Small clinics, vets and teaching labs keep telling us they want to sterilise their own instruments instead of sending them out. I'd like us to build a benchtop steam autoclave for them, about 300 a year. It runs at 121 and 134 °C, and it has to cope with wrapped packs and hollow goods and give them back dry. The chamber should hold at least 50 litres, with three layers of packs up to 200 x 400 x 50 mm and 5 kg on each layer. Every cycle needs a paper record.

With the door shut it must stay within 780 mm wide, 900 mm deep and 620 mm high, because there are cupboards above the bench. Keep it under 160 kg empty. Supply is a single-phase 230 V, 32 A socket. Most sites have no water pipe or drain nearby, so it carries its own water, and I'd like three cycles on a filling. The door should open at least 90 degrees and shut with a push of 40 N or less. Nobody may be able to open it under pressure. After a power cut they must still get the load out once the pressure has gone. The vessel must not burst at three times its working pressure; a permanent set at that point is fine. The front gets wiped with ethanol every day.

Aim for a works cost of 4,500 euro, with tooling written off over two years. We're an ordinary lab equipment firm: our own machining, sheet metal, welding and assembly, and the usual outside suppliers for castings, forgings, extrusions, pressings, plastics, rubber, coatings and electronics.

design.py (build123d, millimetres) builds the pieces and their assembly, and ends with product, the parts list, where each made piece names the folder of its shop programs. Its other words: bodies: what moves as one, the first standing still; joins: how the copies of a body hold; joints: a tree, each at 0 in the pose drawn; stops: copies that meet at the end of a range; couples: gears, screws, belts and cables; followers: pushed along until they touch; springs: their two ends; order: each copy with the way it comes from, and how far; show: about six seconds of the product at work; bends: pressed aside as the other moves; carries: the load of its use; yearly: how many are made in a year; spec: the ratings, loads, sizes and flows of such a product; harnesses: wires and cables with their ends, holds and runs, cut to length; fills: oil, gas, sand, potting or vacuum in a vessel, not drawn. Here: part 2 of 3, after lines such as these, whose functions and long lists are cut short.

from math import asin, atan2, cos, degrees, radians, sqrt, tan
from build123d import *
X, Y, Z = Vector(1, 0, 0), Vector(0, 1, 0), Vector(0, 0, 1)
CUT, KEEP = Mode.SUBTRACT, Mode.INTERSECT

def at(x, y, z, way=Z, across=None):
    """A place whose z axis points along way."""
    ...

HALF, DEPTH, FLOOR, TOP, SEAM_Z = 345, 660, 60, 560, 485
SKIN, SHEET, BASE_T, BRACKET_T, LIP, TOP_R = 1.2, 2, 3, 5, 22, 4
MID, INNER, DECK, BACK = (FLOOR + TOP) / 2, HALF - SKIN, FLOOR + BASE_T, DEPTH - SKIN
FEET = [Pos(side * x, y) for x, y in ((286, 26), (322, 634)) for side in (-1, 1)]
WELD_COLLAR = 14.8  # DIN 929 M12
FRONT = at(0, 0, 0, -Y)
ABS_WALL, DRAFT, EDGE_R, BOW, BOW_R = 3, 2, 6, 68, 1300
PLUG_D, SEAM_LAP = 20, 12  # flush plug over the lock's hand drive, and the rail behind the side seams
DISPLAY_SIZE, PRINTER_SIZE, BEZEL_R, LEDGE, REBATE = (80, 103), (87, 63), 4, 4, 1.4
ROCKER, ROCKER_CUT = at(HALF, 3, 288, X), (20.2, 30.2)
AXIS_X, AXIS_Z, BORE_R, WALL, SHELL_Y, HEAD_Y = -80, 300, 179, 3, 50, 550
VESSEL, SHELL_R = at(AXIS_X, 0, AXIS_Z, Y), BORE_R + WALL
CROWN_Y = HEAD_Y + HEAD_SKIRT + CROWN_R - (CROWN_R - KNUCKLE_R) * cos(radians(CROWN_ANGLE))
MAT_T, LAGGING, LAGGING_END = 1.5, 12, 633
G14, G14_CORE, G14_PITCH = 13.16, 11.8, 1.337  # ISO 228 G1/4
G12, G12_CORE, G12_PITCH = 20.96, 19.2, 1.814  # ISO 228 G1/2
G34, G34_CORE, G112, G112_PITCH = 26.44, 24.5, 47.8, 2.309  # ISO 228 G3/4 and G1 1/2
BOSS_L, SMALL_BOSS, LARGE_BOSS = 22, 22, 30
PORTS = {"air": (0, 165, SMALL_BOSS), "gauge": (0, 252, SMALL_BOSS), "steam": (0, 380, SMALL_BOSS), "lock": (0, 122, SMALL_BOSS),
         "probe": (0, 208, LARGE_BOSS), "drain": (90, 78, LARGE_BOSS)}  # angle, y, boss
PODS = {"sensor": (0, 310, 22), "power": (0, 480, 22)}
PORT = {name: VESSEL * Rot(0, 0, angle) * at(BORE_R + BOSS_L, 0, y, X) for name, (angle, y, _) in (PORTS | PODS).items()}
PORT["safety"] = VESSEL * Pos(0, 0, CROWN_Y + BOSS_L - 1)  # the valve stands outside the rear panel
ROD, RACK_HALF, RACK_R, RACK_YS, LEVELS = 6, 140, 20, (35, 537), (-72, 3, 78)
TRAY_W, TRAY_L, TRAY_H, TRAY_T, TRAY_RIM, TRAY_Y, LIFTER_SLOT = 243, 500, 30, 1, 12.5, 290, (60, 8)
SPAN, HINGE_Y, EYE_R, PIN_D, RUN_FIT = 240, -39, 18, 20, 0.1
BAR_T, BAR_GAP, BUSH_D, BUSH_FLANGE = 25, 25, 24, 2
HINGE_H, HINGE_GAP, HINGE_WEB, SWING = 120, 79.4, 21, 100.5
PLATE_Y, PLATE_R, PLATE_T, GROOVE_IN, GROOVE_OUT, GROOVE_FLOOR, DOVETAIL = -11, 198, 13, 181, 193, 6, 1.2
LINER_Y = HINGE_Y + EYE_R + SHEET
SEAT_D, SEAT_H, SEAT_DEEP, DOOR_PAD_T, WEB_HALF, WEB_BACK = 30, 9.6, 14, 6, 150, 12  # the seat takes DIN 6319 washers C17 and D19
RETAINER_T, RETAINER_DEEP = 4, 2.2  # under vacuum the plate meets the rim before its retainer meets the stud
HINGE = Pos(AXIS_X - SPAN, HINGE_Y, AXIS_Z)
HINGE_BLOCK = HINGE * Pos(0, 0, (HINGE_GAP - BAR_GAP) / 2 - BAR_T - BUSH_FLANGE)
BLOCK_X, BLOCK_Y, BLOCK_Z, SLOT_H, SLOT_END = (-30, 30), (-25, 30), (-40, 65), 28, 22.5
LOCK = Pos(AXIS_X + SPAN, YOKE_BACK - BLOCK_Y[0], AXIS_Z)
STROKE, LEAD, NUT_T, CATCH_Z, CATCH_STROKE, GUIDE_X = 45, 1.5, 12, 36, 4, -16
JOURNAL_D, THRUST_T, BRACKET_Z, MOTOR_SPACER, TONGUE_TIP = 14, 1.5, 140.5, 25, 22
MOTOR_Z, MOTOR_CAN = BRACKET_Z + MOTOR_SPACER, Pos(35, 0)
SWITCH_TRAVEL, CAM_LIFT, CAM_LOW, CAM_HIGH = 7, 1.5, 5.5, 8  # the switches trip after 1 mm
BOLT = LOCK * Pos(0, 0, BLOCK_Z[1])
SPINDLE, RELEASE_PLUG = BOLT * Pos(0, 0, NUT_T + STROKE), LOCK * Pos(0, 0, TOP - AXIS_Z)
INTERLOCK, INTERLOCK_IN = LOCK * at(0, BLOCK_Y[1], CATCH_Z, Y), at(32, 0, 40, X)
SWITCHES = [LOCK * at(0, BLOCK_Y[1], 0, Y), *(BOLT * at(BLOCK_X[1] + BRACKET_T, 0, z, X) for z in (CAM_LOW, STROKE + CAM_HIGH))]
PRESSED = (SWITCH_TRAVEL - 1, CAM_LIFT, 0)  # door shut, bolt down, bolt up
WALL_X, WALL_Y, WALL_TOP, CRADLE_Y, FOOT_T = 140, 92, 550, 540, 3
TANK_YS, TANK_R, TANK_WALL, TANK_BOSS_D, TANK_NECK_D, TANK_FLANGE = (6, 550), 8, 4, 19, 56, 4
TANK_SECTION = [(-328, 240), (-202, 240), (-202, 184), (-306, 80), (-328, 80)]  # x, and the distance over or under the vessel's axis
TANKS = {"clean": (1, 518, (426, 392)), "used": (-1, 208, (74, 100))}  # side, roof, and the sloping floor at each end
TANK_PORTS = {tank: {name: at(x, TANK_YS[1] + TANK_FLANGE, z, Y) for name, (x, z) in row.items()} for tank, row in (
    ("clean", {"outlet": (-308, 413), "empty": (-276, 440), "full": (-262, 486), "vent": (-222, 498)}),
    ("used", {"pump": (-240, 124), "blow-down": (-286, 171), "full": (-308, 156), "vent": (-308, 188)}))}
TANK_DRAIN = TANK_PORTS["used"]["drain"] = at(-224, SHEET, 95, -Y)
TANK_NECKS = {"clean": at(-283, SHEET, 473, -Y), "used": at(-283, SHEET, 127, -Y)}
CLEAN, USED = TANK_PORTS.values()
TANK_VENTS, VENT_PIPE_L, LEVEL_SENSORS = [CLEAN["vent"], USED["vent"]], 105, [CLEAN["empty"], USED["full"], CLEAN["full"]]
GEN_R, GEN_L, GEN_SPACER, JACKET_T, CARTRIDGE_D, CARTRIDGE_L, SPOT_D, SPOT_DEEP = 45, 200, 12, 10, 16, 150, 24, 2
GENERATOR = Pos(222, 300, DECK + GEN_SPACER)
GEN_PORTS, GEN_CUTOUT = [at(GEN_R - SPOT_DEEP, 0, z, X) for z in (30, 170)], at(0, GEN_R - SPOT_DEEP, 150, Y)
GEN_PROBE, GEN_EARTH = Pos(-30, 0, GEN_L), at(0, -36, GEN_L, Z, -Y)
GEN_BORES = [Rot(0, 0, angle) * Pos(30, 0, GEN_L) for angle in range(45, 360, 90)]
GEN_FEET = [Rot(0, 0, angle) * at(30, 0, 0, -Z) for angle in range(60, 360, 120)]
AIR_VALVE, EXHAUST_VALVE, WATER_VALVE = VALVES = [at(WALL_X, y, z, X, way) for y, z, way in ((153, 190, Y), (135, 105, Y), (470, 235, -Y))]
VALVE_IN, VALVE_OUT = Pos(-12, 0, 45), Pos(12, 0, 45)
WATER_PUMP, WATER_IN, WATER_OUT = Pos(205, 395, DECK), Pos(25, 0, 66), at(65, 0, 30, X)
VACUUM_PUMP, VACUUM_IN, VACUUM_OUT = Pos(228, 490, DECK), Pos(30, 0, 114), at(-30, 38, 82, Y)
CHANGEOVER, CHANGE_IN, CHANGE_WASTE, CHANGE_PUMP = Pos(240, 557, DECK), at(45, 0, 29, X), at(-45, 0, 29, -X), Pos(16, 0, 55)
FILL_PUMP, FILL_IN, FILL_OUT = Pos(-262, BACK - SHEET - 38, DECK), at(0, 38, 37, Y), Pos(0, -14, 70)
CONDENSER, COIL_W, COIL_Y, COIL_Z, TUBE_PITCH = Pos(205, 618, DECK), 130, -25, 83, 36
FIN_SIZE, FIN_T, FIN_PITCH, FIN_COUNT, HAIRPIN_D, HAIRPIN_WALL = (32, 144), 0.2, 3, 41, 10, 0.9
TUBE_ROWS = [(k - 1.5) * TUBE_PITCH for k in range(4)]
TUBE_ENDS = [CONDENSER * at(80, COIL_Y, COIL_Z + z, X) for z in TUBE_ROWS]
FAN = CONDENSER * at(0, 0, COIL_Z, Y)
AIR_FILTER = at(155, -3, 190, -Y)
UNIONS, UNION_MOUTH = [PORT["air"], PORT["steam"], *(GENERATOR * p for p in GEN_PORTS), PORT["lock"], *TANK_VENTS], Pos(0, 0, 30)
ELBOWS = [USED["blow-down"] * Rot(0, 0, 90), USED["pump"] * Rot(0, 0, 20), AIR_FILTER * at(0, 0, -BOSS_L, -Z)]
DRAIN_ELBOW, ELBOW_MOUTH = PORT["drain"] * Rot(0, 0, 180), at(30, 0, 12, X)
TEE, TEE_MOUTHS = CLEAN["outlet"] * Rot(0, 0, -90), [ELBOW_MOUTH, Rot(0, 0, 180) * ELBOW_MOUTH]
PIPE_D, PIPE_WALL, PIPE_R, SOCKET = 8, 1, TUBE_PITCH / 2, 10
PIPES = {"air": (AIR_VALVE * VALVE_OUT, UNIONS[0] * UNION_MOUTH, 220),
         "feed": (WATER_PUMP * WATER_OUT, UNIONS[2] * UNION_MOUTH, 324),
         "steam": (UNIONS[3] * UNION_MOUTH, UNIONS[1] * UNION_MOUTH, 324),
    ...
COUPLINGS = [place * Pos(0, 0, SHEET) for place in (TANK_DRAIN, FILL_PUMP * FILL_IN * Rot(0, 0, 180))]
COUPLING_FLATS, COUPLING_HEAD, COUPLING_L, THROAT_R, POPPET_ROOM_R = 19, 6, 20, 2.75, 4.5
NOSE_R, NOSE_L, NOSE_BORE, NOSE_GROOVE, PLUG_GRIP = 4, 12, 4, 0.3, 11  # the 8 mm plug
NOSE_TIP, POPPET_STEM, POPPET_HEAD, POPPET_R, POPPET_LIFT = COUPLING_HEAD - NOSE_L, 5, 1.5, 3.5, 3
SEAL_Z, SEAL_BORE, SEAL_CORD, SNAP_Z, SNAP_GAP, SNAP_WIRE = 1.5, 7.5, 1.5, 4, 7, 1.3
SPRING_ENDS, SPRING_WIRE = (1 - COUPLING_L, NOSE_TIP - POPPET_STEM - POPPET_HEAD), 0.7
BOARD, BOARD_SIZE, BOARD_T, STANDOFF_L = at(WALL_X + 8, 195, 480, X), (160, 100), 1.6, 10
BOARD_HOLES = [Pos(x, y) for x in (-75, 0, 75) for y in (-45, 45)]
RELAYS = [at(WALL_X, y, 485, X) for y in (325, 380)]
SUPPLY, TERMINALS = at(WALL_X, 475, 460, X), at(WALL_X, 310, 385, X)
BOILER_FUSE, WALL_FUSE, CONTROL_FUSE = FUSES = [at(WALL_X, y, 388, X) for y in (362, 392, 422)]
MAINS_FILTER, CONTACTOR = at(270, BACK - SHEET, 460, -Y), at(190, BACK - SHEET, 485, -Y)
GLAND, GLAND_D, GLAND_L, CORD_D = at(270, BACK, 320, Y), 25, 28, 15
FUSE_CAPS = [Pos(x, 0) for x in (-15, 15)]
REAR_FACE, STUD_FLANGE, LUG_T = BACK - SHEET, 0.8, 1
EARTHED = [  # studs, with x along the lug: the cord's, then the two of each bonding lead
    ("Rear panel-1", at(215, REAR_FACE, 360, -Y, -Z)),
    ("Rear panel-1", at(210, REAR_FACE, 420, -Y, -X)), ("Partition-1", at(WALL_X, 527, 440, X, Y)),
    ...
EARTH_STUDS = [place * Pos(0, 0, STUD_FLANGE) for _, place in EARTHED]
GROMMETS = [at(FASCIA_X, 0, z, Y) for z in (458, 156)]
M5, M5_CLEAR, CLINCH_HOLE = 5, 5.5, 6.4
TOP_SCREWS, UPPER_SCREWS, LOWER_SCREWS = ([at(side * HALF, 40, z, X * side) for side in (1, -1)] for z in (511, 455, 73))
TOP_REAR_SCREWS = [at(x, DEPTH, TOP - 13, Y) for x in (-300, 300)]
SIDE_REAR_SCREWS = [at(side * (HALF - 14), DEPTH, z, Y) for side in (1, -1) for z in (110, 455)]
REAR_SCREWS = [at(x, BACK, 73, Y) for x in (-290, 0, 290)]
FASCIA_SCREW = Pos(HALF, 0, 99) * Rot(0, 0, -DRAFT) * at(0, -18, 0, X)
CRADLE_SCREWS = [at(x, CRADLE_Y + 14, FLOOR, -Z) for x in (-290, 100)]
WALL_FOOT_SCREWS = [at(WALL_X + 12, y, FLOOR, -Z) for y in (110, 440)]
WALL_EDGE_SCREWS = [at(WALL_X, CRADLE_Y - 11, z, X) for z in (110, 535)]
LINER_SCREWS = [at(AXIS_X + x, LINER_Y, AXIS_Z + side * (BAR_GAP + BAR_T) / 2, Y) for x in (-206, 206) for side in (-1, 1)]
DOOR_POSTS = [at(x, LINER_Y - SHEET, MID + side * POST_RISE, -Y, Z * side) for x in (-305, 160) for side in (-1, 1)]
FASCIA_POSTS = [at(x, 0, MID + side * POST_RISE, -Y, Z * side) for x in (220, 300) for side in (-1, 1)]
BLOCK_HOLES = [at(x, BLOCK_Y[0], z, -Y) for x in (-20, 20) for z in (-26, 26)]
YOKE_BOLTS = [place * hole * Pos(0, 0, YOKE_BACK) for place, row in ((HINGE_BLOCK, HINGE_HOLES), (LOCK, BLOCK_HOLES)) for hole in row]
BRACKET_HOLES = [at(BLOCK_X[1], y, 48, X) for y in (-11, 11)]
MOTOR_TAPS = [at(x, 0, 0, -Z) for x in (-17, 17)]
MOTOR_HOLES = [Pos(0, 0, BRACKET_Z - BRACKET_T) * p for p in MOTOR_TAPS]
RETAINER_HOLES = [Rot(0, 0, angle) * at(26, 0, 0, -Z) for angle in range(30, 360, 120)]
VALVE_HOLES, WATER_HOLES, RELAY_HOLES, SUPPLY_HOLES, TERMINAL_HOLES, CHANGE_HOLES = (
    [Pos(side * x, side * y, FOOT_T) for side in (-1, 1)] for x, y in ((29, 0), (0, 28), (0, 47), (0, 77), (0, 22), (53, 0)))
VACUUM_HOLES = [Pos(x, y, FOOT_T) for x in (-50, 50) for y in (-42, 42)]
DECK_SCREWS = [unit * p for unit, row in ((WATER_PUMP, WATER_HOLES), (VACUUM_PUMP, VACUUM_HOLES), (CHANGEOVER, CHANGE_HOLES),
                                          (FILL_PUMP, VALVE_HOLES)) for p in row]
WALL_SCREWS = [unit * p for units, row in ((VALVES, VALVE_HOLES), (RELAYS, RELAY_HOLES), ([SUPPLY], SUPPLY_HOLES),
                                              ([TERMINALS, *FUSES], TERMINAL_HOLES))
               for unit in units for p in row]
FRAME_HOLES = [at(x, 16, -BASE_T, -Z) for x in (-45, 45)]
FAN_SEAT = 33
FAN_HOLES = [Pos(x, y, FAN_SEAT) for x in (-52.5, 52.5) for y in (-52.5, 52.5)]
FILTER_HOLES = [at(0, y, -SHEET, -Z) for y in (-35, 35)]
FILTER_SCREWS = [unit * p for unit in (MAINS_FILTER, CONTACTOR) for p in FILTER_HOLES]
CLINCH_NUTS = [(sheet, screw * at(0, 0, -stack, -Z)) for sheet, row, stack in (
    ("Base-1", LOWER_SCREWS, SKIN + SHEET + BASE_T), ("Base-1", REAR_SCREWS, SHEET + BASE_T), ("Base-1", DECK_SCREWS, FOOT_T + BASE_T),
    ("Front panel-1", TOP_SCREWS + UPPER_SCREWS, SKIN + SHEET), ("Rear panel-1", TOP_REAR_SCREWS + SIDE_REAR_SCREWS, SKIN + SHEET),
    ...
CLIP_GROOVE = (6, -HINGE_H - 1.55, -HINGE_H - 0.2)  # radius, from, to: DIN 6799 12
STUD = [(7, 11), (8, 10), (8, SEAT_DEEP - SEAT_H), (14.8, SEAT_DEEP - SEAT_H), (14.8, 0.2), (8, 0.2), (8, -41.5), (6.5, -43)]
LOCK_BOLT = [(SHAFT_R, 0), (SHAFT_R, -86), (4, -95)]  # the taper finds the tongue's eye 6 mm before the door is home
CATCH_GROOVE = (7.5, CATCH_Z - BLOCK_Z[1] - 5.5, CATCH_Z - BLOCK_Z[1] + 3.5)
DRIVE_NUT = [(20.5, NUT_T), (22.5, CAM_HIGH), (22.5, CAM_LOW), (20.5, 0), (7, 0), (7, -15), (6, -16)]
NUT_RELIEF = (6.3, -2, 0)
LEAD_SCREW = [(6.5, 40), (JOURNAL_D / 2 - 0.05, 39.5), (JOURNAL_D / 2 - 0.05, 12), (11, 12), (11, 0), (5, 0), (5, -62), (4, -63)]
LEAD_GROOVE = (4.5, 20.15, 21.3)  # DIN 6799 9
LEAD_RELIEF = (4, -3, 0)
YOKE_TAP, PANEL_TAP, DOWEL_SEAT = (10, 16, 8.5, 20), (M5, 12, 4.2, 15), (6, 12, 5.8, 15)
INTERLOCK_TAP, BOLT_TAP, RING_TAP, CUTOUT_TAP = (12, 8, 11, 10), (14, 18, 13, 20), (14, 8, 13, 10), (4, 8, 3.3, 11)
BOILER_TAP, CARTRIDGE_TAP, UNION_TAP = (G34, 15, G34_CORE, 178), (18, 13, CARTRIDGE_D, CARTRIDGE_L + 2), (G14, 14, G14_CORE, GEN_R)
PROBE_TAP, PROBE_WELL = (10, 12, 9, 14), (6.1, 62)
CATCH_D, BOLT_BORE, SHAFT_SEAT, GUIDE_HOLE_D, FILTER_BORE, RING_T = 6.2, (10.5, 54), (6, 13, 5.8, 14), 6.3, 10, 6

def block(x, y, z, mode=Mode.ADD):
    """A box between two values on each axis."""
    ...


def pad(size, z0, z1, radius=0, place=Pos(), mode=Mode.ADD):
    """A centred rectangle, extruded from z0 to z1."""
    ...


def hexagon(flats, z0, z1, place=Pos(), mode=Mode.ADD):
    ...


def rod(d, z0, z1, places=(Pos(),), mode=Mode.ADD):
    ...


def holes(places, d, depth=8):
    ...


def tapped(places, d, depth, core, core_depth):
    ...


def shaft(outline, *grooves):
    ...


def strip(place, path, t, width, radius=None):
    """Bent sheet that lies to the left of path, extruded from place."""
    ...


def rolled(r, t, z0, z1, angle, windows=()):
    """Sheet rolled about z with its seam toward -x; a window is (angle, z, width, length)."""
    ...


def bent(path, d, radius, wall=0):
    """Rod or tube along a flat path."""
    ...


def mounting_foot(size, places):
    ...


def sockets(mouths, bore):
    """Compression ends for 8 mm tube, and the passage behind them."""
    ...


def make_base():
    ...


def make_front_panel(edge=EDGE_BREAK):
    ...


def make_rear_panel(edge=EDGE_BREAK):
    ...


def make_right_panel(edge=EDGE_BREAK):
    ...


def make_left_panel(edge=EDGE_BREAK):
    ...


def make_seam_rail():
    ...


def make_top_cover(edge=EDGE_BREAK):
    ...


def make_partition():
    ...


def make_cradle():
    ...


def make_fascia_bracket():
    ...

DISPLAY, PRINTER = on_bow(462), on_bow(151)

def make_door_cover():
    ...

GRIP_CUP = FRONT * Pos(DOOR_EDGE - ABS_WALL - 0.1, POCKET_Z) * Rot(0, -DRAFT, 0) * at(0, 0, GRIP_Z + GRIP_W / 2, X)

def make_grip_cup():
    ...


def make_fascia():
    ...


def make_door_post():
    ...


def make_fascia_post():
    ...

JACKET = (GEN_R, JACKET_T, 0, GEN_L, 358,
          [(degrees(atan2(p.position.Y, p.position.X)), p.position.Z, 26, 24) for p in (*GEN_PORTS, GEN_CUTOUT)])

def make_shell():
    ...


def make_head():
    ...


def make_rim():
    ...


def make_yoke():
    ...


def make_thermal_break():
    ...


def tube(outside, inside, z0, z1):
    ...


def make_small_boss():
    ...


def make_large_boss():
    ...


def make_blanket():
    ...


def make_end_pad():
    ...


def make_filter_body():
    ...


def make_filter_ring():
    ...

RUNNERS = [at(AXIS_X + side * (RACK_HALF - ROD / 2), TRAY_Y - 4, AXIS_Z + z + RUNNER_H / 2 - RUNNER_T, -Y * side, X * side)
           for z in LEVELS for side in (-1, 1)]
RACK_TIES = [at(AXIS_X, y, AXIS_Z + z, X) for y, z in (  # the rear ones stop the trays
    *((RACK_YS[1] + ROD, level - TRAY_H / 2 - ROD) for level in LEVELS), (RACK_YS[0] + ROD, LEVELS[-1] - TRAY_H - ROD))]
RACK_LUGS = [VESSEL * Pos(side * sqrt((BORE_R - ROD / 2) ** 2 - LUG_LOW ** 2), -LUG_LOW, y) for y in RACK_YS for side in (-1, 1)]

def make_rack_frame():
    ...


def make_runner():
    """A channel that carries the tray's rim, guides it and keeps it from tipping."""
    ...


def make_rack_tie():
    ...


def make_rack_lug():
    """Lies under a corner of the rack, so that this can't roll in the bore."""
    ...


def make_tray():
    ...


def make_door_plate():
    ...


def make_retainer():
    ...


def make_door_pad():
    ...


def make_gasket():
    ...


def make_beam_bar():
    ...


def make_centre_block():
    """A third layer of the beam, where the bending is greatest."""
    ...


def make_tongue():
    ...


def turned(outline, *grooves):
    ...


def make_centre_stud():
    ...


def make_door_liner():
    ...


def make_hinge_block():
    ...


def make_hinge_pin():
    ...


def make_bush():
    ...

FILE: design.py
# ---------------------------------------------------------------- lock
def make_lock_block():
    with BuildPart() as part:
        block(BLOCK_X, BLOCK_Y, BLOCK_Z)
        block(BLOCK_X, (BLOCK_Y[0], SLOT_END), (-SLOT_H / 2, SLOT_H / 2), CUT)
        Hole(PIN_D / 2)
        tapped([Pos(GUIDE_X, 0, BLOCK_Z[1])], *DOWEL_SEAT)
        tapped(BLOCK_HOLES, *YOKE_TAP)
        tapped(BRACKET_HOLES, *PANEL_TAP)
        holes([at(0, BLOCK_Y[1], 0, Y)], 10, BLOCK_Y[1] - SLOT_END)
        tapped([at(0, BLOCK_Y[1], CATCH_Z, Y)], *INTERLOCK_TAP)
        holes([at(0, BLOCK_Y[1], CATCH_Z, Y)], CATCH_D, BLOCK_Y[1])
    return part.part


def make_lock_bolt():
    with BuildPart() as part:
        shaft(LOCK_BOLT, CATCH_GROOVE)
        tapped([Pos()], *BOLT_TAP)
        holes([Pos()], *BOLT_BORE)
    return part.part


def make_drive_nut():
    with BuildPart() as part:
        shaft(DRIVE_NUT, NUT_RELIEF)
        Hole(5)
        holes([Pos(GUIDE_X, 0, NUT_T)], GUIDE_HOLE_D, NUT_T)
    return part.part


def make_lead_screw():
    with BuildPart() as part:
        shaft(LEAD_SCREW, LEAD_RELIEF, LEAD_GROOVE)
        tapped([Pos(0, 0, LEAD_SCREW[0][1])], *SHAFT_SEAT)
        holes([SET_SCREW], 4, JOURNAL_D / 2)
    return part.part


SET_SCREW = at(0, JOURNAL_D / 2, 33, Y)


def make_lock_bracket():
    x = BLOCK_X[1] + BRACKET_T
    with BuildPart() as part:
        strip(at(0, 20, 0, -Y), [(x, 38), (x, BRACKET_Z), (-25, BRACKET_Z)], BRACKET_T, 40, 1.5 * BRACKET_T)
        rod(M5_CLEAR, 0, BRACKET_T, BRACKET_HOLES, CUT)
        holes([LOCK.inverse() * p for p in SWITCHES[1:]], 10)
        holes([Pos(0, 0, BRACKET_Z)], JOURNAL_D + 0.5)
        holes(MOTOR_HOLES, 4)  # the motor is lined up on the bolt
    return part.part


# ---------------------------------------------------------------- water and steam
def tank_section(side):
    return [(x, AXIS_Z + side * z) for x, z in TANK_SECTION[::-side]]


def tank_body(name, inset=0):
    side, roof, floors = TANKS[name]
    along = [*zip(TANK_YS, floors), *((y, roof) for y in TANK_YS[::-1])]
    with BuildPart() as body:
        for plane, outline, mode in ((Plane.XZ, tank_section(side), Mode.ADD), (Plane.YZ, along, KEEP)):
            with BuildSketch(plane):
                Polygon(*outline, align=None)
                if inset:
                    offset(amount=-inset, kind=Kind.INTERSECTION)
            extrude(amount=DEPTH, both=True, mode=mode)
        fillet(body.edges(), TANK_R - inset)
    return body.part


def make_tank(name):
    with BuildPart() as part:
        add(tank_body(name))
        add(tank_body(name, TANK_WALL), mode=CUT)
        holes(TANK_PORTS[name].values(), TANK_BOSS_D, 10)
        holes([TANK_NECKS[name]], TANK_NECK_D, 10)
    return part.part


def make_generator():
    with BuildPart() as part:
        rod(2 * GEN_R, 0, GEN_L)
        rod(SPOT_D, 0, SPOT_DEEP, [*GEN_PORTS, GEN_CUTOUT], CUT)
        tapped([Pos(0, 0, GEN_L)], *BOILER_TAP)
        tapped([GEN_PROBE], *PROBE_TAP)
        holes([GEN_PROBE], *PROBE_WELL)
        tapped(GEN_BORES, *CARTRIDGE_TAP)
        tapped(GEN_PORTS, *UNION_TAP)
        tapped([GEN_CUTOUT], *CUTOUT_TAP)
        tapped([*GEN_FEET, GEN_EARTH], *PANEL_TAP)
    return part.part


def make_jacket():
    return rolled(*JACKET)


def make_condenser_frame():
    half = COIL_W / 2
    with BuildPart() as part:
        strip(Pos(0, 0, 6), [(half, -42), (half, 0), (-half, 0), (-half, -42)], SHEET, 154)
        strip(at(6 - half, 0, 0, X), [(-SHEET, 20), (-SHEET, 0), (26, 0)], SHEET, COIL_W - 12)
        holes([at(0, 0, COIL_Z, Y)], 112)
        holes([at(0, 0, COIL_Z, Y) * p for p in FAN_HOLES], CLINCH_HOLE, FAN_SEAT + SHEET)
        holes(FRAME_HOLES, CLINCH_HOLE)
        holes([at(half, COIL_Y, COIL_Z + z, X) for z in TUBE_ROWS], HAIRPIN_D + 0.2, COIL_W)
    return part.part


def make_fins():
    tubes = [Pos(0, y) for y in TUBE_ROWS]
    length = (FIN_COUNT - 1) * FIN_PITCH + FIN_T
    with BuildPart() as part:
        with BuildSketch(*(Plane.XY.offset(k * FIN_PITCH) for k in range(FIN_COUNT))):
            Rectangle(*FIN_SIZE)
        extrude(amount=FIN_T)
        rod(HAIRPIN_D + 2 * FIN_T, 0, length, tubes)
        rod(HAIRPIN_D, 0, length, tubes, CUT)
    return part.part


HAIRPIN_PATH = [(0, 0), (-172, 0), (-172, TUBE_PITCH), (0, TUBE_PITCH)]


def make_hairpin():
    return bent(HAIRPIN_PATH, HAIRPIN_D, PIPE_R, HAIRPIN_WALL)


def pipe_place(name):
    """A pipe is a flat U that starts on the floor of its first socket."""
    a, b = (mouth.position - X * SOCKET for mouth in PIPES[name][:2])
    return at(*a, X.cross(b - a), X)


def pipe_path(name):
    place, (_, mouth, x) = pipe_place(name), PIPES[name]
    end, reach = (place.inverse() * mouth).position, x - place.position.X
    return [(0, 0), (reach, 0), (reach, end.Y), (end.X - SOCKET, end.Y)]


def make_pipe(name):
    return bent(pipe_path(name), PIPE_D, PIPE_R, PIPE_WALL)


def make_vent_pipe():
    return tube(PIPE_D, PIPE_D - 2 * PIPE_WALL, 0, VENT_PIPE_L)


def make_board():
    with BuildPart() as part:
        pad(BOARD_SIZE, 0, BOARD_T)
        rod(3.2, 0, BOARD_T, BOARD_HOLES, CUT)
    return part.part


# ---------------------------------------------------------------- bought parts
def make_screw(d, length, head_d, head_h, key):
    with BuildPart() as part:
        rod(head_d, 0, head_h)
        fillet(part.edges().sort_by(Axis.Z)[-1], min(head_h / 2, 1.2))
        rod(d, -length, 0)
        hexagon(key, head_h / 2, head_h, mode=CUT)
    return part.part


def make_panel_screw():
    with BuildPart() as part:
        shaft([(2.2, 2.8), (3.7, 2.1), (4.6, 1), (5.9, 0.8), (5.9, 0), (2.5, 0), (2.5, -10)])
        hexagon(3, 0.8, 3, mode=CUT)
    return part.part


def make_set_screw(d, length):
    with BuildPart() as part:
        rod(d, -length, 0)
        hexagon(d / 2, -0.4 * d, 0, mode=CUT)
    return part.part


def make_nut(d, flats, height):
    with BuildPart() as part:
        hexagon(flats, 0, height)
        Hole(d / 2)
    return part.part


def make_mesh():
    with BuildPart() as part:
        rod(12.8, 0, 1)
        with GridLocations(2.3, 2.3, 3, 3):
            Box(2, 2, 2, mode=CUT)
    return part.part


def make_weld_nut():
    with BuildPart() as part:
        add(make_nut(12, 19, 10))
        add(tube(WELD_COLLAR, 12, 10, 11.4))
    return part.part


def make_clip(outside, groove, t):
    with BuildPart() as part:
        add(tube(outside, groove, 0, t))
        block((0, outside), (1 - groove / 2, groove / 2 - 1), (0, t), CUT)
    return part.part


def make_ball_washer(z0, z1, bore, mode):
    """One of the pair that meets on a sphere."""
    with BuildPart() as part:
        add(tube(SEAT_D, bore, z0, z1))
        with Locations((0, 0, -15)):
            Sphere(22, mode=mode)
    return part.part


def make_clinch_nut():
    with BuildPart() as part:
        shaft([(4.35, 2), (4.35, 0), (CLINCH_HOLE / 2, 0), (CLINCH_HOLE / 2, -0.9)])
        Hole(M5 / 2)
    return part.part


def make_foot_pad():
    with BuildPart() as part:
        shaft([(27.5, 0), (27.5, 10), (14, 23)])
        fillet(part.edges().filter_by(GeomType.CIRCLE), 2)
        rod(12, 12, 23, mode=CUT)
    return part.part


def make_foot_stem():
    with BuildPart() as part:
        rod(12, 12, 70)
        hexagon(15, 23, 27)
    return part.part


def panel_body(size, bezel, depth):
    """A bezel, and a case that clips into the fascia's window."""
    w, h = (s - 2 * LEDGE - 0.4 for s in size)
    pad(size, 0, bezel, BEZEL_R)
    pad((w, h), -depth, 0, BEZEL_R)
    catch = REBATE - ABS_WALL - 0.15
    with BuildSketch(Plane.XZ) as clips:
        Polygon((-w / 2, -9), (w / 2, -9), (w / 2 + 0.9, catch), (-w / 2 - 0.9, catch), align=None)
    extrude(clips.sketch, 6, both=True)


def make_display():
    with BuildPart() as part:
        panel_body(DISPLAY_SIZE, 1.6, 14)
    return part.part


LID_SIZE = (75, 52)


def make_printer():
    with BuildPart() as part:
        panel_body(PRINTER_SIZE, 2.4, 42)
        pad([s + 1 for s in LID_SIZE], -1, 3, 1.5, mode=CUT)
        pad((59, 42), -38, 0, mode=CUT)  # bay for a 57 mm roll
    return part.part


def make_printer_lid():
    with BuildPart() as part:
        pad(LID_SIZE, -1, 2.4, 1)
        pad((33, 20), 1.4, 3, 1.5, Pos(0, -1), CUT)
        block((-37.5, 26), (19, 19.8), (1.4, 3), CUT)
        block((26, 26.8), (15, 19.8), (1.4, 3), CUT)
        block((26, 37.5), (15, 15.8), (1.4, 3), CUT)
        block((-33, -25), (18, 20.5), (-1, 3), CUT)
        block((32, 35.5), (19, 24), (-1, 3), CUT)
    return part.part


def make_rocker_body():
    with BuildPart() as part:
        pad((25, 35), 0, 2.5, 1.5)
        pad((20, 30), -22, 0, 1.5)
        block((0, 8), (-15.7, 15.7), (-5, -SKIN))
        pad((16, 24), -5, 3, mode=CUT)
    return part.part


def make_rocker():
    with BuildPart() as part:
        with BuildSketch(Plane.YZ):
            Polygon((-11, -1), (11, -1), (10.5, 3.5), (0, 4.5), (-9.5, 7), align=None)
        extrude(amount=8, both=True)
    return part.part


def make_wall_heater():
    with BuildPart() as part:
        add(rolled(SHELL_R, MAT_T, 100, 520, 358, [(angle, y, d + 8, d + 8) for angle, y, d in PORTS.values()]))
        for _, y, d in PODS.values():
            rod(d, 0.5, 44, [at(SHELL_R, 0, y, X)])
    return part.part


def make_lock_motor():
    with BuildPart() as part:
        pad((78, 38), 0, 22, 6, Pos(16, 0))
        rod(34, 22, 62, [MOTOR_CAN])
        rod(6, 0, 22, mode=CUT)
        holes(MOTOR_TAPS, 3, 7)
    return part.part


def make_motor_shaft():
    with BuildPart() as part:
        rod(5.96, -16, 23)
        hexagon(8, 22.1, 36)  # for a nut driver, when the power is off
        block((-3, 3), (2.5, 3), (-16, -5), CUT)
    return part.part


def make_interlock():
    """Chamber pressure on a diaphragm pushes the pin into the bolt's groove; a spring draws it back."""
    with BuildPart() as part:
        shaft([(6, -6), (6, 0), (10, 0), (10, 18), (19, 18), (19, 32), (12, 32), (12, 48)])
        rod(6.1, -6, 20 + CATCH_STROKE, mode=CUT)
        sockets([INTERLOCK_IN], 32)
    return part.part


def make_limit_switch():
    with BuildPart() as part:
        pad((20, 18), 0, 22, 2)
        rod(10, -6, 0)
        rod(5.1, -6, 9, mode=CUT)
    return part.part


def make_plunger():
    with BuildPart() as part:
        rod(5, -4.5, 8)
        with Locations((0, 0, -4.5)):
            Sphere(2.5)
    return part.part


def screw_in(thread, flats, body_d, height, bore=0, stem=(0, 0)):
    """A unit with a threaded spigot, a hexagon and a round body."""
    with BuildPart() as part:
        rod(thread, -10, 0)
        hexagon(flats, 0, 5)
        rod(body_d, 5, height)
        if bore:
            rod(bore, -10, height, mode=CUT)
        if stem[0]:
            rod(stem[0], -stem[1], -10)
    return part.part


def make_union():
    with BuildPart() as part:
        add(screw_in(G14, 17, 12, 12, 6))
        sockets([UNION_MOUTH], 20)
    return part.part


def make_elbow(thread, flats, mouths=(ELBOW_MOUTH,)):
    with BuildPart() as part:
        add(screw_in(thread, flats, 16, 20))
        sockets(mouths, 30)
        rod(6.5, -10, 16, mode=CUT)
    return part.part


def make_safety_valve():
    with BuildPart() as part:
        shaft([(G12 / 2, -10), (G12 / 2, 0), (12, 0), (12, 12), (11, 12), (11, 58), (2, 58), (2, 63)])
        hexagon(24, 12, 20)
        add(at(0, 0, 71, X) * Torus(9, 1.2, mode=Mode.PRIVATE))
        rod(10, -10, 36, mode=CUT)
        holes([at(0, 11, 30, Y)], 9, 11)  # blows downward
    return part.part


def make_transducer():
    with BuildPart() as part:
        shaft([(G14 / 2, -10), (G14 / 2, 0), (9, 0), (9, 3), (6, 3), (6, 28), (10, 28), (10, 75)])
        hexagon(22, 28, 38)
    return part.part


def make_plug(thread, flange, flats):
    with BuildPart() as part:
        shaft([(thread / 2, -12), (thread / 2, 0), (flange / 2, 0), (flange / 2, 3)])
        hexagon(flats, 3, 9)
    return part.part


def make_air_filter():
    with BuildPart() as part:
        shaft([(G14 / 2, -9), (G14 / 2, 0), (11, 0), (25, 2), (25, 11), (8, 13)])
        Hole(3)
    return part.part


def make_tank_boss(d, thread):
    with BuildPart() as part:
        shaft([(d / 2 + 2.5, 0), (d / 2 + 2.5, -TANK_FLANGE), (d / 2, -TANK_FLANGE), (d / 2, -20)])
        Hole(thread / 2)
    return part.part


def make_coupling():
    """The body; its tail is rolled in behind the poppet's spring."""
    bore, floor, seat = NOSE_R + RUN_FIT / 2, NOSE_TIP - 0.5, NOSE_TIP - POPPET_STEM + POPPET_LIFT
    passage = turned([(bore + 0.5, COUPLING_HEAD), (bore, COUPLING_HEAD - 0.5), (bore, floor), (THROAT_R, floor), (THROAT_R, seat),
                      (POPPET_ROOM_R, seat + THROAT_R - POPPET_ROOM_R), (POPPET_ROOM_R, SPRING_ENDS[0])])
    with BuildPart() as part:
        hexagon(COUPLING_FLATS, 0, COUPLING_HEAD)
        rod(G14, -COUPLING_L, 0)
        add(passage, mode=CUT)
        Hole(2.5)
        rod(SEAL_BORE + 2 * SEAL_CORD, SEAL_Z - 1, SEAL_Z + 1, mode=CUT)
        with Locations((0, 0, SNAP_Z)), GridLocations(SNAP_GAP + 2 * SNAP_WIRE, 0, 2, 1):
            Box(2 * SNAP_WIRE, COUPLING_FLATS, SNAP_WIRE + RUN_FIT, mode=CUT)
    return part.part


def make_poppet():
    """The plug's tip pushes on four fins and lifts the cone off its seat; water passes between them."""
    neck = NOSE_TIP - POPPET_STEM
    with BuildPart() as part:
        shaft([(THROAT_R, neck), (POPPET_R, neck + THROAT_R - POPPET_R), (POPPET_R, SPRING_ENDS[1])])
        rod(5.4, SPRING_ENDS[1] - 1, SPRING_ENDS[1])
        for angle in (0, 90):
            pad((2 * THROAT_R - RUN_FIT, 0.8), neck, NOSE_TIP, 0.3, Rot(0, 0, angle))
    return part.part


def make_coupling_seal():
    with BuildPart() as part:
        Torus((SEAL_BORE + SEAL_CORD) / 2, SEAL_CORD / 2)
    return part.part


def make_wire_clip():
    """A hairpin through the coupling's head; its tips hook behind the far flat."""
    x, y = (SNAP_GAP + SNAP_WIRE) / 2, COUPLING_FLATS / 2 + 2
    return bent([(-1.5, -y), (-x, -y), (-x, y), (x, y), (x, -y), (1.5, -y)], SNAP_WIRE, 2)


def make_hose_plug():
    """An elbow with a barb for 6 mm hose; the coupling's clip clicks into the groove of its nose."""
    root, flank = NOSE_R - NOSE_GROOVE, 2 * NOSE_GROOVE
    outlet = at(0, 0, COUPLING_HEAD + PLUG_GRIP / 2, -Y)
    barb = turned([(3, 0), (3, 13), (3.6, 13), (2.7, 18)])
    with BuildPart() as part:
        shaft([(NOSE_R, COUPLING_HEAD), (NOSE_R, SNAP_Z + flank), (root, SNAP_Z + NOSE_GROOVE), (root, SNAP_Z - NOSE_GROOVE),
               (NOSE_R, SNAP_Z - flank), (NOSE_R, NOSE_TIP + 2.5), (NOSE_R - 0.7, NOSE_TIP)])
        pad((12, 12), COUPLING_HEAD, COUPLING_HEAD + PLUG_GRIP, 1.5)
        add(outlet * barb)
        rod(NOSE_BORE, NOSE_TIP, outlet.position.Z + 2.5, mode=CUT)
        rod(NOSE_BORE, 0, 18, [outlet], CUT)
    return part.part


def make_valve():
    with BuildPart() as part:
        mounting_foot((72, 24), VALVE_HOLES)
        pad((44, 24), FOOT_T, 27)
        pad((30, 34), FOOT_T, 31, 4, Pos(0, 29))
        sockets([VALVE_IN, VALVE_OUT], 34)
        rod(5, -12, 12, [at(0, 0, 15, X)], CUT)
    return part.part


def make_changeover_valve():
    """At rest it leads the condenser to the used tank through an orifice; with current, to the vacuum pump."""
    with BuildPart() as part:
        mounting_foot((120, 24), CHANGE_HOLES)
        pad((54, 24), FOOT_T, 41)
        pad((28, 24), 41, 70, 4, Pos(-12, 0))
        sockets([CHANGE_IN, CHANGE_WASTE], 35)
        sockets([CHANGE_PUMP], 20)
        holes([CHANGE_PUMP], 5, 26)
        holes([CHANGE_WASTE], 1.5, 60)
    return part.part


def make_fill_pump():
    with BuildPart() as part:
        mounting_foot((72, 50), VALVE_HOLES)
        pad((44, 56), FOOT_T, 56, 6)
        rod(22, -12, 0, [FILL_IN])
        tapped([FILL_IN], G14, 20, 7, 56)
        sockets([FILL_OUT], 33)
    return part.part


def make_water_pump():
    with BuildPart() as part:
        mounting_foot((50, 70), WATER_HOLES)
        pad((80, 42), FOOT_T, 52, 8)
        sockets([WATER_IN, WATER_OUT], 40)
        holes([WATER_IN], 6.5, 40)
    return part.part


def make_vacuum_pump():
    with BuildPart() as part:
        mounting_foot((120, 100), VACUUM_HOLES)
        rod(16, FOOT_T, 24, [Pos(x, y) for x in (-35, 35) for y in (-16, 16)])
        rod(64, -58, 58, [at(0, 0, 42, X)])
        for x in (-30, 30):
            pad((54, 54), 50, 100, 8, Pos(x, 0))
        rod(16, -5, 5, [at(0, 0, 82, X)])
        sockets([VACUUM_IN, VACUUM_OUT], 38)
        rod(6.5, -34, 34, [at(0, 0, 82, X)], CUT)
    return part.part


def make_fan():
    with BuildPart() as part:
        pad((120, 120), 0, 38, 5)
        rod(114, 0, 38, mode=CUT)
        rod(44, 4, 34)
        with PolarLocations(39, 7):
            with Locations(Pos(0, 0, 19) * Rot(40, 0, 0)):
                Box(39, 22, 1.5)
        holes(FAN_HOLES, M5_CLEAR, FAN_SEAT)
        rod(10, 0, 5, FAN_HOLES, CUT)
    return part.part


def boxed_unit(size, height, places):
    with BuildPart() as part:
        mounting_foot((size[0], size[1] + 28), places)
        pad(size, FOOT_T, height, 2)
    return part.part


def make_relay():
    with BuildPart() as part:
        add(boxed_unit((45, 80), 75, RELAY_HOLES))
        with Locations(*(Pos(x, 0, z) for x in (-15, 15) for z in range(10, 50, 7))):
            Box(18, 80, 4, mode=CUT)
    return part.part


def make_mains_filter():
    with BuildPart() as part:
        pad((60, 90), 0, 50, 3)
        rod(20, -12, 0, FUSE_CAPS)
        holes(FILTER_HOLES, M5, 12)
    return part.part


def make_contactor():
    with BuildPart() as part:
        pad((45, 86), 0, 60, 3)
        holes(FILTER_HOLES, M5, 12)
    return part.part


def make_gland():
    return screw_in(GLAND_D, 29, 27, GLAND_L, CORD_D - 0.2)


def make_grommet():
    with BuildPart() as part:
        shaft([(14.5, -2), (14.5, 0), (13.3, SHEET), (12, SHEET + 2)], (12.5, 0, SHEET))
        Hole(10)
    return part.part


SCREW_SETS = {"cradle": CRADLE_SCREWS, "wall foot": WALL_FOOT_SCREWS, "wall edge": WALL_EDGE_SCREWS, "wall": WALL_SCREWS,
              "deck": DECK_SCREWS, "frame": [CONDENSER * p for p in FRAME_HOLES], "earth": [GENERATOR * GEN_EARTH * Pos(0, 0, LUG_T + 0.7)],
              "retainer": [VESSEL * Pos(0, 0, PLATE_Y - RETAINER_T) * p for p in RETAINER_HOLES], "liner": LINER_SCREWS,
              "filter": FILTER_SCREWS, "rear": REAR_SCREWS, "fascia": [FASCIA_SCREW],
              "right": [TOP_SCREWS[0], UPPER_SCREWS[0], LOWER_SCREWS[0]], "left": [TOP_SCREWS[1], UPPER_SCREWS[1], LOWER_SCREWS[1]],
              "covers": TOP_REAR_SCREWS + SIDE_REAR_SCREWS}

if __name__ == "__main__":
    def copies(piece, places, shift=0):
        return [place * Pos(0, 0, shift) * piece for place in places]

    assembly = Compound(children=[
        Location() * make_base(),  # Base-1
        Location() * make_front_panel(),  # Front panel-1
        Location() * make_rear_panel(),  # Rear panel-1
        Location() * make_right_panel(),  # Right panel-1
        Location() * make_left_panel(),  # Left panel-1
        Location() * make_top_cover(),  # Top cover-1
        *copies(make_seam_rail(), [at(side * INNER, DEPTH / 2 + 14, SEAM_Z, Z, X * side) for side in (1, -1)]),  # Seam rail
        RELEASE_PLUG * turned([(9, -5), (PLUG_D / 2, -3), (PLUG_D / 2, 0), (12, 0), (11.5, 0.6)]),  # Release plug-1
        Location() * make_partition(),  # Partition-1
        Location() * make_cradle(),  # Cradle-1
        Location() * make_fascia_bracket(),  # Fascia bracket-1
        *copies(make_foot_pad(), FEET),  # Foot pad
        *copies(make_foot_stem(), FEET),  # Foot stem

        *copies(make_weld_nut(), FEET, FLOOR - 10),  # Weld nut
        *copies(make_nut(12, 18, 10.8), FEET, FLOOR - 20.8),  # Foot nut
        FRONT * make_door_cover(),  # Door cover-1
        GRIP_CUP * make_grip_cup(),  # Grip cup-1
        FRONT * make_fascia(),  # Fascia-1
        *copies(make_door_post(), DOOR_POSTS),  # Door post
        *copies(make_fascia_post(), FASCIA_POSTS),  # Fascia post
        *copies(make_screw(4.2, 13, 8, 3.5, 2.5), [p * at(0, 0, -SHEET, -Z) for p in DOOR_POSTS + FASCIA_POSTS]),  # Post screw
        FRONT * DISPLAY * make_display(),  # Display-1
        FRONT * PRINTER * make_printer(),  # Printer-1
        FRONT * PRINTER * make_printer_lid(),  # Printer lid-1
        ROCKER * make_rocker_body(),  # Mains switch-1
        ROCKER * make_rocker(),  # Rocker-1
        VESSEL * make_shell(),  # Shell-1
        VESSEL * at(0, 0, CROWN_Y, -Z) * make_head(),  # Head-1
        VESSEL * make_rim(),  # Rim-1
        VESSEL * make_yoke(),  # Yoke-1
        VESSEL * make_thermal_break(),  # Thermal break-1
        *copies(make_small_boss(), [PORT["air"], PORT["gauge"], PORT["steam"], AIR_FILTER, PORT["lock"]]),  # Small boss
        *copies(make_large_boss(), [PORT["probe"], PORT["drain"], PORT["safety"]]),  # Large boss
        VESSEL * make_wall_heater(),  # Wall heater-1
        VESSEL * make_blanket(),  # Blanket-1
        VESSEL * Pos(0, 0, LAGGING_END) * make_end_pad(),  # End pad-1
        PORT["drain"] * at(0, 0, -BOSS_L, -Z) * make_filter_body(),  # Filter body-1
        *copies(make_mesh(), [PORT["drain"] * at(0, 0, z - BOSS_L, -Z) for z in (1, 2)]),  # Filter mesh
        PORT["drain"] * at(0, 0, 2 + RING_T - BOSS_L, -Z) * make_filter_ring(),  # Filter ring-1
        *copies(make_rack_frame(), [at(AXIS_X, y, AXIS_Z, -Y) for y in RACK_YS]),  # Rack frame
        *copies(make_runner(), RUNNERS),  # Runner
        *copies(make_rack_tie(), RACK_TIES),  # Rack tie
        *copies(make_rack_lug(), RACK_LUGS),  # Rack lug
        *copies(make_tray(), [Pos(AXIS_X, TRAY_Y, AXIS_Z + z) for z in LEVELS]),  # Tray
        VESSEL * Pos(0, 0, PLATE_Y) * make_door_plate(),  # Door plate-1
        VESSEL * Pos(0, 0, PLATE_Y + GROOVE_FLOOR) * make_gasket(),  # Gasket-1
        VESSEL * Pos(0, 0, PLATE_Y) * make_centre_stud(),  # Centre stud-1
        VESSEL * Pos(0, 0, PLATE_Y + SEAT_DEEP - SEAT_H) * make_ball_washer(0, SEAT_H, 17, KEEP),  # Ball washer-1
        VESSEL * Pos(0, 0, PLATE_Y + SEAT_DEEP - SEAT_H) * make_ball_washer(3.4, SEAT_H, 19, CUT),  # Ball seat-1
        VESSEL * Pos(0, 0, PLATE_Y) * make_retainer(),  # Retainer-1
        VESSEL * Pos(0, 0, LINER_Y) * make_door_pad(),  # Door pad-1
        VESSEL * at(0, 0, PLATE_Y + STUD[-1][1] - 16, -Z) * make_set_screw(16, 16),  # Jam screw-1
        *copies(make_beam_bar(), [HINGE * Pos(0, 0, z) for z in (-BAR_GAP / 2 - BAR_T, BAR_GAP / 2)]),  # Beam bar
        HINGE * Pos(0, 0, -BAR_GAP / 2) * make_centre_block(),  # Centre block-1
        LOCK * Pos(0, 0, -BAR_GAP / 2) * make_tongue(),  # Tongue-1
        Location() * make_door_liner(),  # Door liner-1
        HINGE_BLOCK * make_hinge_block(),  # Hinge block-1
        HINGE_BLOCK * Pos(0, 0, HINGE_H / 2) * make_hinge_pin(),  # Hinge pin-1
        HINGE_BLOCK * Pos(0, 0, HINGE_H / 2 + CLIP_GROOVE[1]) * make_clip(23, 12, 1.3),  # Clip-1
        *copies(make_bush(), [HINGE * at(0, 0, 0, way) for way in (-Z, Z)], BAR_GAP / 2 + BAR_T),  # Bush
        *copies(make_screw(10, 40, 16, 10, 8), YOKE_BOLTS),  # Yoke screw
        LOCK * make_lock_block(),  # Lock block-1
        BOLT * make_lock_bolt(),  # Lock bolt-1
        BOLT * make_drive_nut(),  # Drive nut-1
        BOLT * Pos(GUIDE_X, 0, -12) * tube(6, 0, 0, 70),  # Guide pin-1
        SPINDLE * make_lead_screw(),  # Lead screw-1
        SPINDLE * SET_SCREW * Pos(0, 0, 1.5) * make_set_screw(4, 6),  # Set screw-1
        SPINDLE * Pos(0, 0, LEAD_GROOVE[1]) * make_clip(18.5, 9, 1.1),  # Screw clip-1
        *copies(tube(26, JOURNAL_D, 0, THRUST_T), [LOCK * Pos(0, 0, z) for z in (-BRACKET_T - THRUST_T, 0)], BRACKET_Z),  # Thrust washer
        LOCK * make_lock_bracket(),  # Lock bracket-1
        *copies(make_screw(5, 12, 8.5, 5, 4), [LOCK * p for p in BRACKET_HOLES], BRACKET_T),  # Bracket screw
        *copies(tube(6, 3.2, -MOTOR_SPACER, 0), [LOCK * p for p in MOTOR_HOLES], -BRACKET_T),  # Motor spacer
        *copies(make_screw(3, 35, 5.5, 3, 2.5), [LOCK * p for p in MOTOR_HOLES]),  # Motor screw
        LOCK * Pos(0, 0, MOTOR_Z) * make_lock_motor(),  # Lock motor-1
        LOCK * Pos(0, 0, MOTOR_Z) * make_motor_shaft(),  # Motor shaft-1
        *copies(make_screw(3, 8, 5.6, 2.4, 2), [BOARD * p for p in BOARD_HOLES], BOARD_T),  # Small screw
        INTERLOCK * make_interlock(),  # Interlock-1
        INTERLOCK * Pos(0, 0, CATCH_STROKE) * tube(6, 0, -22.5, 20),  # Interlock pin-1
        *copies(make_limit_switch(), SWITCHES),  # Limit switch
        *copies(make_plunger(), [p * Pos(0, 0, pressed - SWITCH_TRAVEL) for p, pressed in zip(SWITCHES, PRESSED)]),  # Switch plunger
        Location() * make_tank("clean"),  # Tank-1
        Location() * make_tank("used"),  # Waste tank-1
        *copies(make_tank_boss(TANK_BOSS_D, G14), [*CLEAN.values(), *USED.values()]),  # Tank boss
        *copies(make_tank_boss(TANK_NECK_D, G112), TANK_NECKS.values()),  # Tank neck
        *copies(make_plug(G112, 56, 24), TANK_NECKS.values(), SHEET),  # Tank plug
        *copies(make_coupling(), COUPLINGS),  # Coupling
        *copies(make_poppet(), COUPLINGS),  # Poppet
        *copies(tube(2 * POPPET_R, 2 * (POPPET_R - SPRING_WIRE), 0, SPRING_ENDS[1] - SPRING_ENDS[0]), COUPLINGS, SPRING_ENDS[0]),  # Poppet spring
        *copies(make_coupling_seal(), COUPLINGS, SEAL_Z),  # Coupling seal
        *copies(make_wire_clip(), COUPLINGS, SNAP_Z),  # Wire clip
        *copies(make_hose_plug(), COUPLINGS),  # Hose plug
        *copies(make_vent_pipe(), [p * UNION_MOUTH for p in TANK_VENTS], -SOCKET),  # Vent pipe
        *copies(screw_in(G14, 17, 12, 14, stem=(6, 35)), LEVEL_SENSORS),  # Level sensor
        GENERATOR * make_generator(),  # Generator-1
        GENERATOR * make_jacket(),  # Jacket-1
        *copies(screw_in(18, 19, 14, 14, stem=(CARTRIDGE_D - 0.05, CARTRIDGE_L)), [GENERATOR * p * Rot(0, 0, 30) for p in GEN_BORES]),  # Cartridge
        GENERATOR * GEN_CUTOUT * turned([(2, -6), (2, 0), (9, 0), (9, 16)]),  # Cut-out-1
        *copies(tube(10, 5.3, 0, GEN_SPACER), [GENERATOR * p for p in GEN_FEET]),  # Spacer
        *copies(make_screw(5, 25, 8.5, 5, 4), [GENERATOR * p for p in GEN_FEET], GEN_SPACER + BASE_T),  # Generator screw
        GENERATOR * Pos(0, 0, GEN_L) * make_plug(G34, 32, 19),  # Generator plug-1
        GENERATOR * GEN_PROBE * screw_in(10, 12, 9, 24, stem=(6, 60)),  # Block probe-1
        PORT["probe"] * screw_in(G12, 24, 14, 30, stem=(6, 48)),  # Probe-1
        PORT["gauge"] * make_transducer(),  # Transducer-1
        PORT["safety"] * make_safety_valve(),  # Safety valve-1
        *copies(make_union(), UNIONS),  # Union
        *copies(make_elbow(G14, 17), ELBOWS),  # Elbow
        TEE * make_elbow(G14, 17, TEE_MOUTHS),  # Tee-1
        DRAIN_ELBOW * make_elbow(G12, 24),  # Drain elbow-1
        AIR_FILTER * make_air_filter(),  # Air filter-1
        *copies(make_valve(), [AIR_VALVE, WATER_VALVE]),  # Valve
        EXHAUST_VALVE * make_valve(),  # Exhaust valve-1
        WATER_PUMP * make_water_pump(),  # Water pump-1
        FILL_PUMP * make_fill_pump(),  # Fill pump-1
        CHANGEOVER * make_changeover_valve(),  # Changeover valve-1
        VACUUM_PUMP * make_vacuum_pump(),  # Vacuum pump-1
        CONDENSER * make_condenser_frame(),  # Condenser frame-1
        CONDENSER * at(-(FIN_COUNT - 1) * FIN_PITCH / 2, COIL_Y, COIL_Z, X) * make_fins(),  # Fins-1
        *copies(make_hairpin(), [at(*end.position, -Y) for end in TUBE_ENDS[::2]]),  # Hairpin
        FAN * make_fan(),  # Fan-1
        *copies(make_screw(5, 40, 8.5, 5, 4), [FAN * p for p in FAN_HOLES]),  # Fan screw
        pipe_place("air") * make_pipe("air"),  # Air pipe-1
        pipe_place("lock") * make_pipe("lock"),  # Lock pipe-1
        pipe_place("feed") * make_pipe("feed"),  # Feed pipe-1
        pipe_place("steam") * make_pipe("steam"),  # Steam pipe-1
        pipe_place("drain") * make_pipe("drain"),  # Drain pipe-1
        pipe_place("exhaust") * make_pipe("exhaust"),  # Exhaust pipe-1
        pipe_place("return") * make_pipe("return"),  # Return pipe-1
        pipe_place("suction") * make_pipe("suction"),  # Suction pipe-1
        BOARD * make_board(),  # Board-1
        *copies(tube(4.2, 3, 0, STANDOFF_L), [BOARD * p for p in BOARD_HOLES], -STANDOFF_L),  # Standoff
        *copies(make_relay(), RELAYS),  # Relay
        SUPPLY * boxed_unit((82, 140), 36, SUPPLY_HOLES),  # Power supply-1
        TERMINALS * boxed_unit((50, 30), 24, TERMINAL_HOLES),  # Terminal block-1
        BOILER_FUSE * boxed_unit((18, 30), 24, TERMINAL_HOLES),  # Boiler fuse-1
        WALL_FUSE * boxed_unit((18, 30), 24, TERMINAL_HOLES),  # Fuse holder-1
        CONTROL_FUSE * boxed_unit((18, 30), 24, TERMINAL_HOLES),  # Control fuse-1
        CONTACTOR * make_contactor(),  # Contactor-1
        MAINS_FILTER * make_mains_filter(),  # Mains filter-1
        GLAND * make_gland(),  # Gland-1
        GLAND * Pos(0, 0, -SHEET - 5) * make_nut(GLAND_D, 32, 5),  # Gland nut-1
        *copies(turned([(3.75, -STUD_FLANGE), (3.75, 0), (3, 0), (3, 12)]), EARTH_STUDS),  # Earth stud
        *copies(tube(11, 6.4, 0, 0.7), EARTH_STUDS, LUG_T),  # Toothed washer
        GENERATOR * GEN_EARTH * tube(10, 5.3, LUG_T, LUG_T + 0.7),  # Small toothed washer-1
        *copies(make_nut(6, 10, 5.2), EARTH_STUDS, LUG_T + 0.7),  # Earth nut
        *copies(make_clinch_nut(), [place for _, place in CLINCH_NUTS]),  # Clinch nut
        *copies(make_grommet(), GROMMETS),  # Grommet
        *copies(make_panel_screw(), sum(SCREW_SETS.values(), [])),  # Screw
    ])


# ---------------------------------------------------------------- product
def named(piece, *numbers):
    return [f"{piece}-{n}" for n in numbers]


def every(piece, count):
    return named(piece, *range(1, count + 1))


def screws(name):
    names = [key for key, row in SCREW_SETS.items() for _ in row]
    return [f"Screw-{n}" for n, key in enumerate(names, 1) if key == name]


def put(copies, way, travel=40):
    return {"put": [copies] if isinstance(copies, str) else copies, "from": way, "travel": travel}


def lead(copies, *moves):
    return {"put": [copies] if isinstance(copies, str) else copies, "path": moves}


def on_sheet(sheet, row):
    return [(n, Plane(place).z_dir) for n, (owner, place) in enumerate(row, 1) if owner == sheet]


def hardware(sheet):
    """The steps that fit a sheet's clinch nuts and earth studs."""
    # an earth nut is tightened later, once its lug is on
    return ([put(f"Clinch nut-{n}", way, 15) for n, way in on_sheet(sheet, CLINCH_NUTS)]
            + [put(f"{piece}-{n}", way, 20) for n, way in on_sheet(sheet, EARTHED) for piece in ("Earth stud", "Toothed washer", "Earth nut")])


def wrap(copy):  # a flat mat that is wrapped on
    return {"put": [copy], "in_place": "wound"}


def group(name, first, *steps):
    return {"group": name, "steps": [{"put": [first]}, *steps]}


def male(d, pitch, z0, z1):
    return [{"male": True, "d": d, "pitch": pitch, "from": [0, 0, z0], "to": [0, 0, z1]}]


def female(d, pitch, places, depth):
    return [{"male": False, "d": d, "pitch": pitch, "from": p.position, "to": (p * Pos(0, 0, -depth)).position} for p in places]


def bought(name, finish="steel", grams=None, threads=None, **more):
    return {key: value for key, value in dict(bought=name, finish=finish, grams=grams, threads=threads, **more).items() if value}


def joint(name, kind, place, travel, **more):
    return {"name": name, "type": kind, "on": "frame", "moves": name, "at": place.position, "axis": Plane(place).z_dir, "range": travel, **more}


STAINLESS, MILD, PLATE_STEEL, GALVANISED = "stainless steel 304", "steel DC01", "structural steel S355", "galvanised steel DX51D"
PAINT, PLASTIC, BRIGHT, ZINC, BLACK = "#eceef4 paint", "#eff0f6 plastic", "stainless steel", "zinc steel", "black plastic"
SMALL_SPIGOT, LARGE_SPIGOT = male(G14, G14_PITCH, 0, -10), male(G12, G12_PITCH, 0, -10)
FILTER_THREADS = female(M5, 0.8, [p * Pos(0, 0, -SHEET) for p in FILTER_HOLES], 10)
QUICK_COUPLING = "self-closing quick coupling G1/4 for 8 mm plug, with compression spring 0.7 x 7, free length 13, 2.1 N/mm"
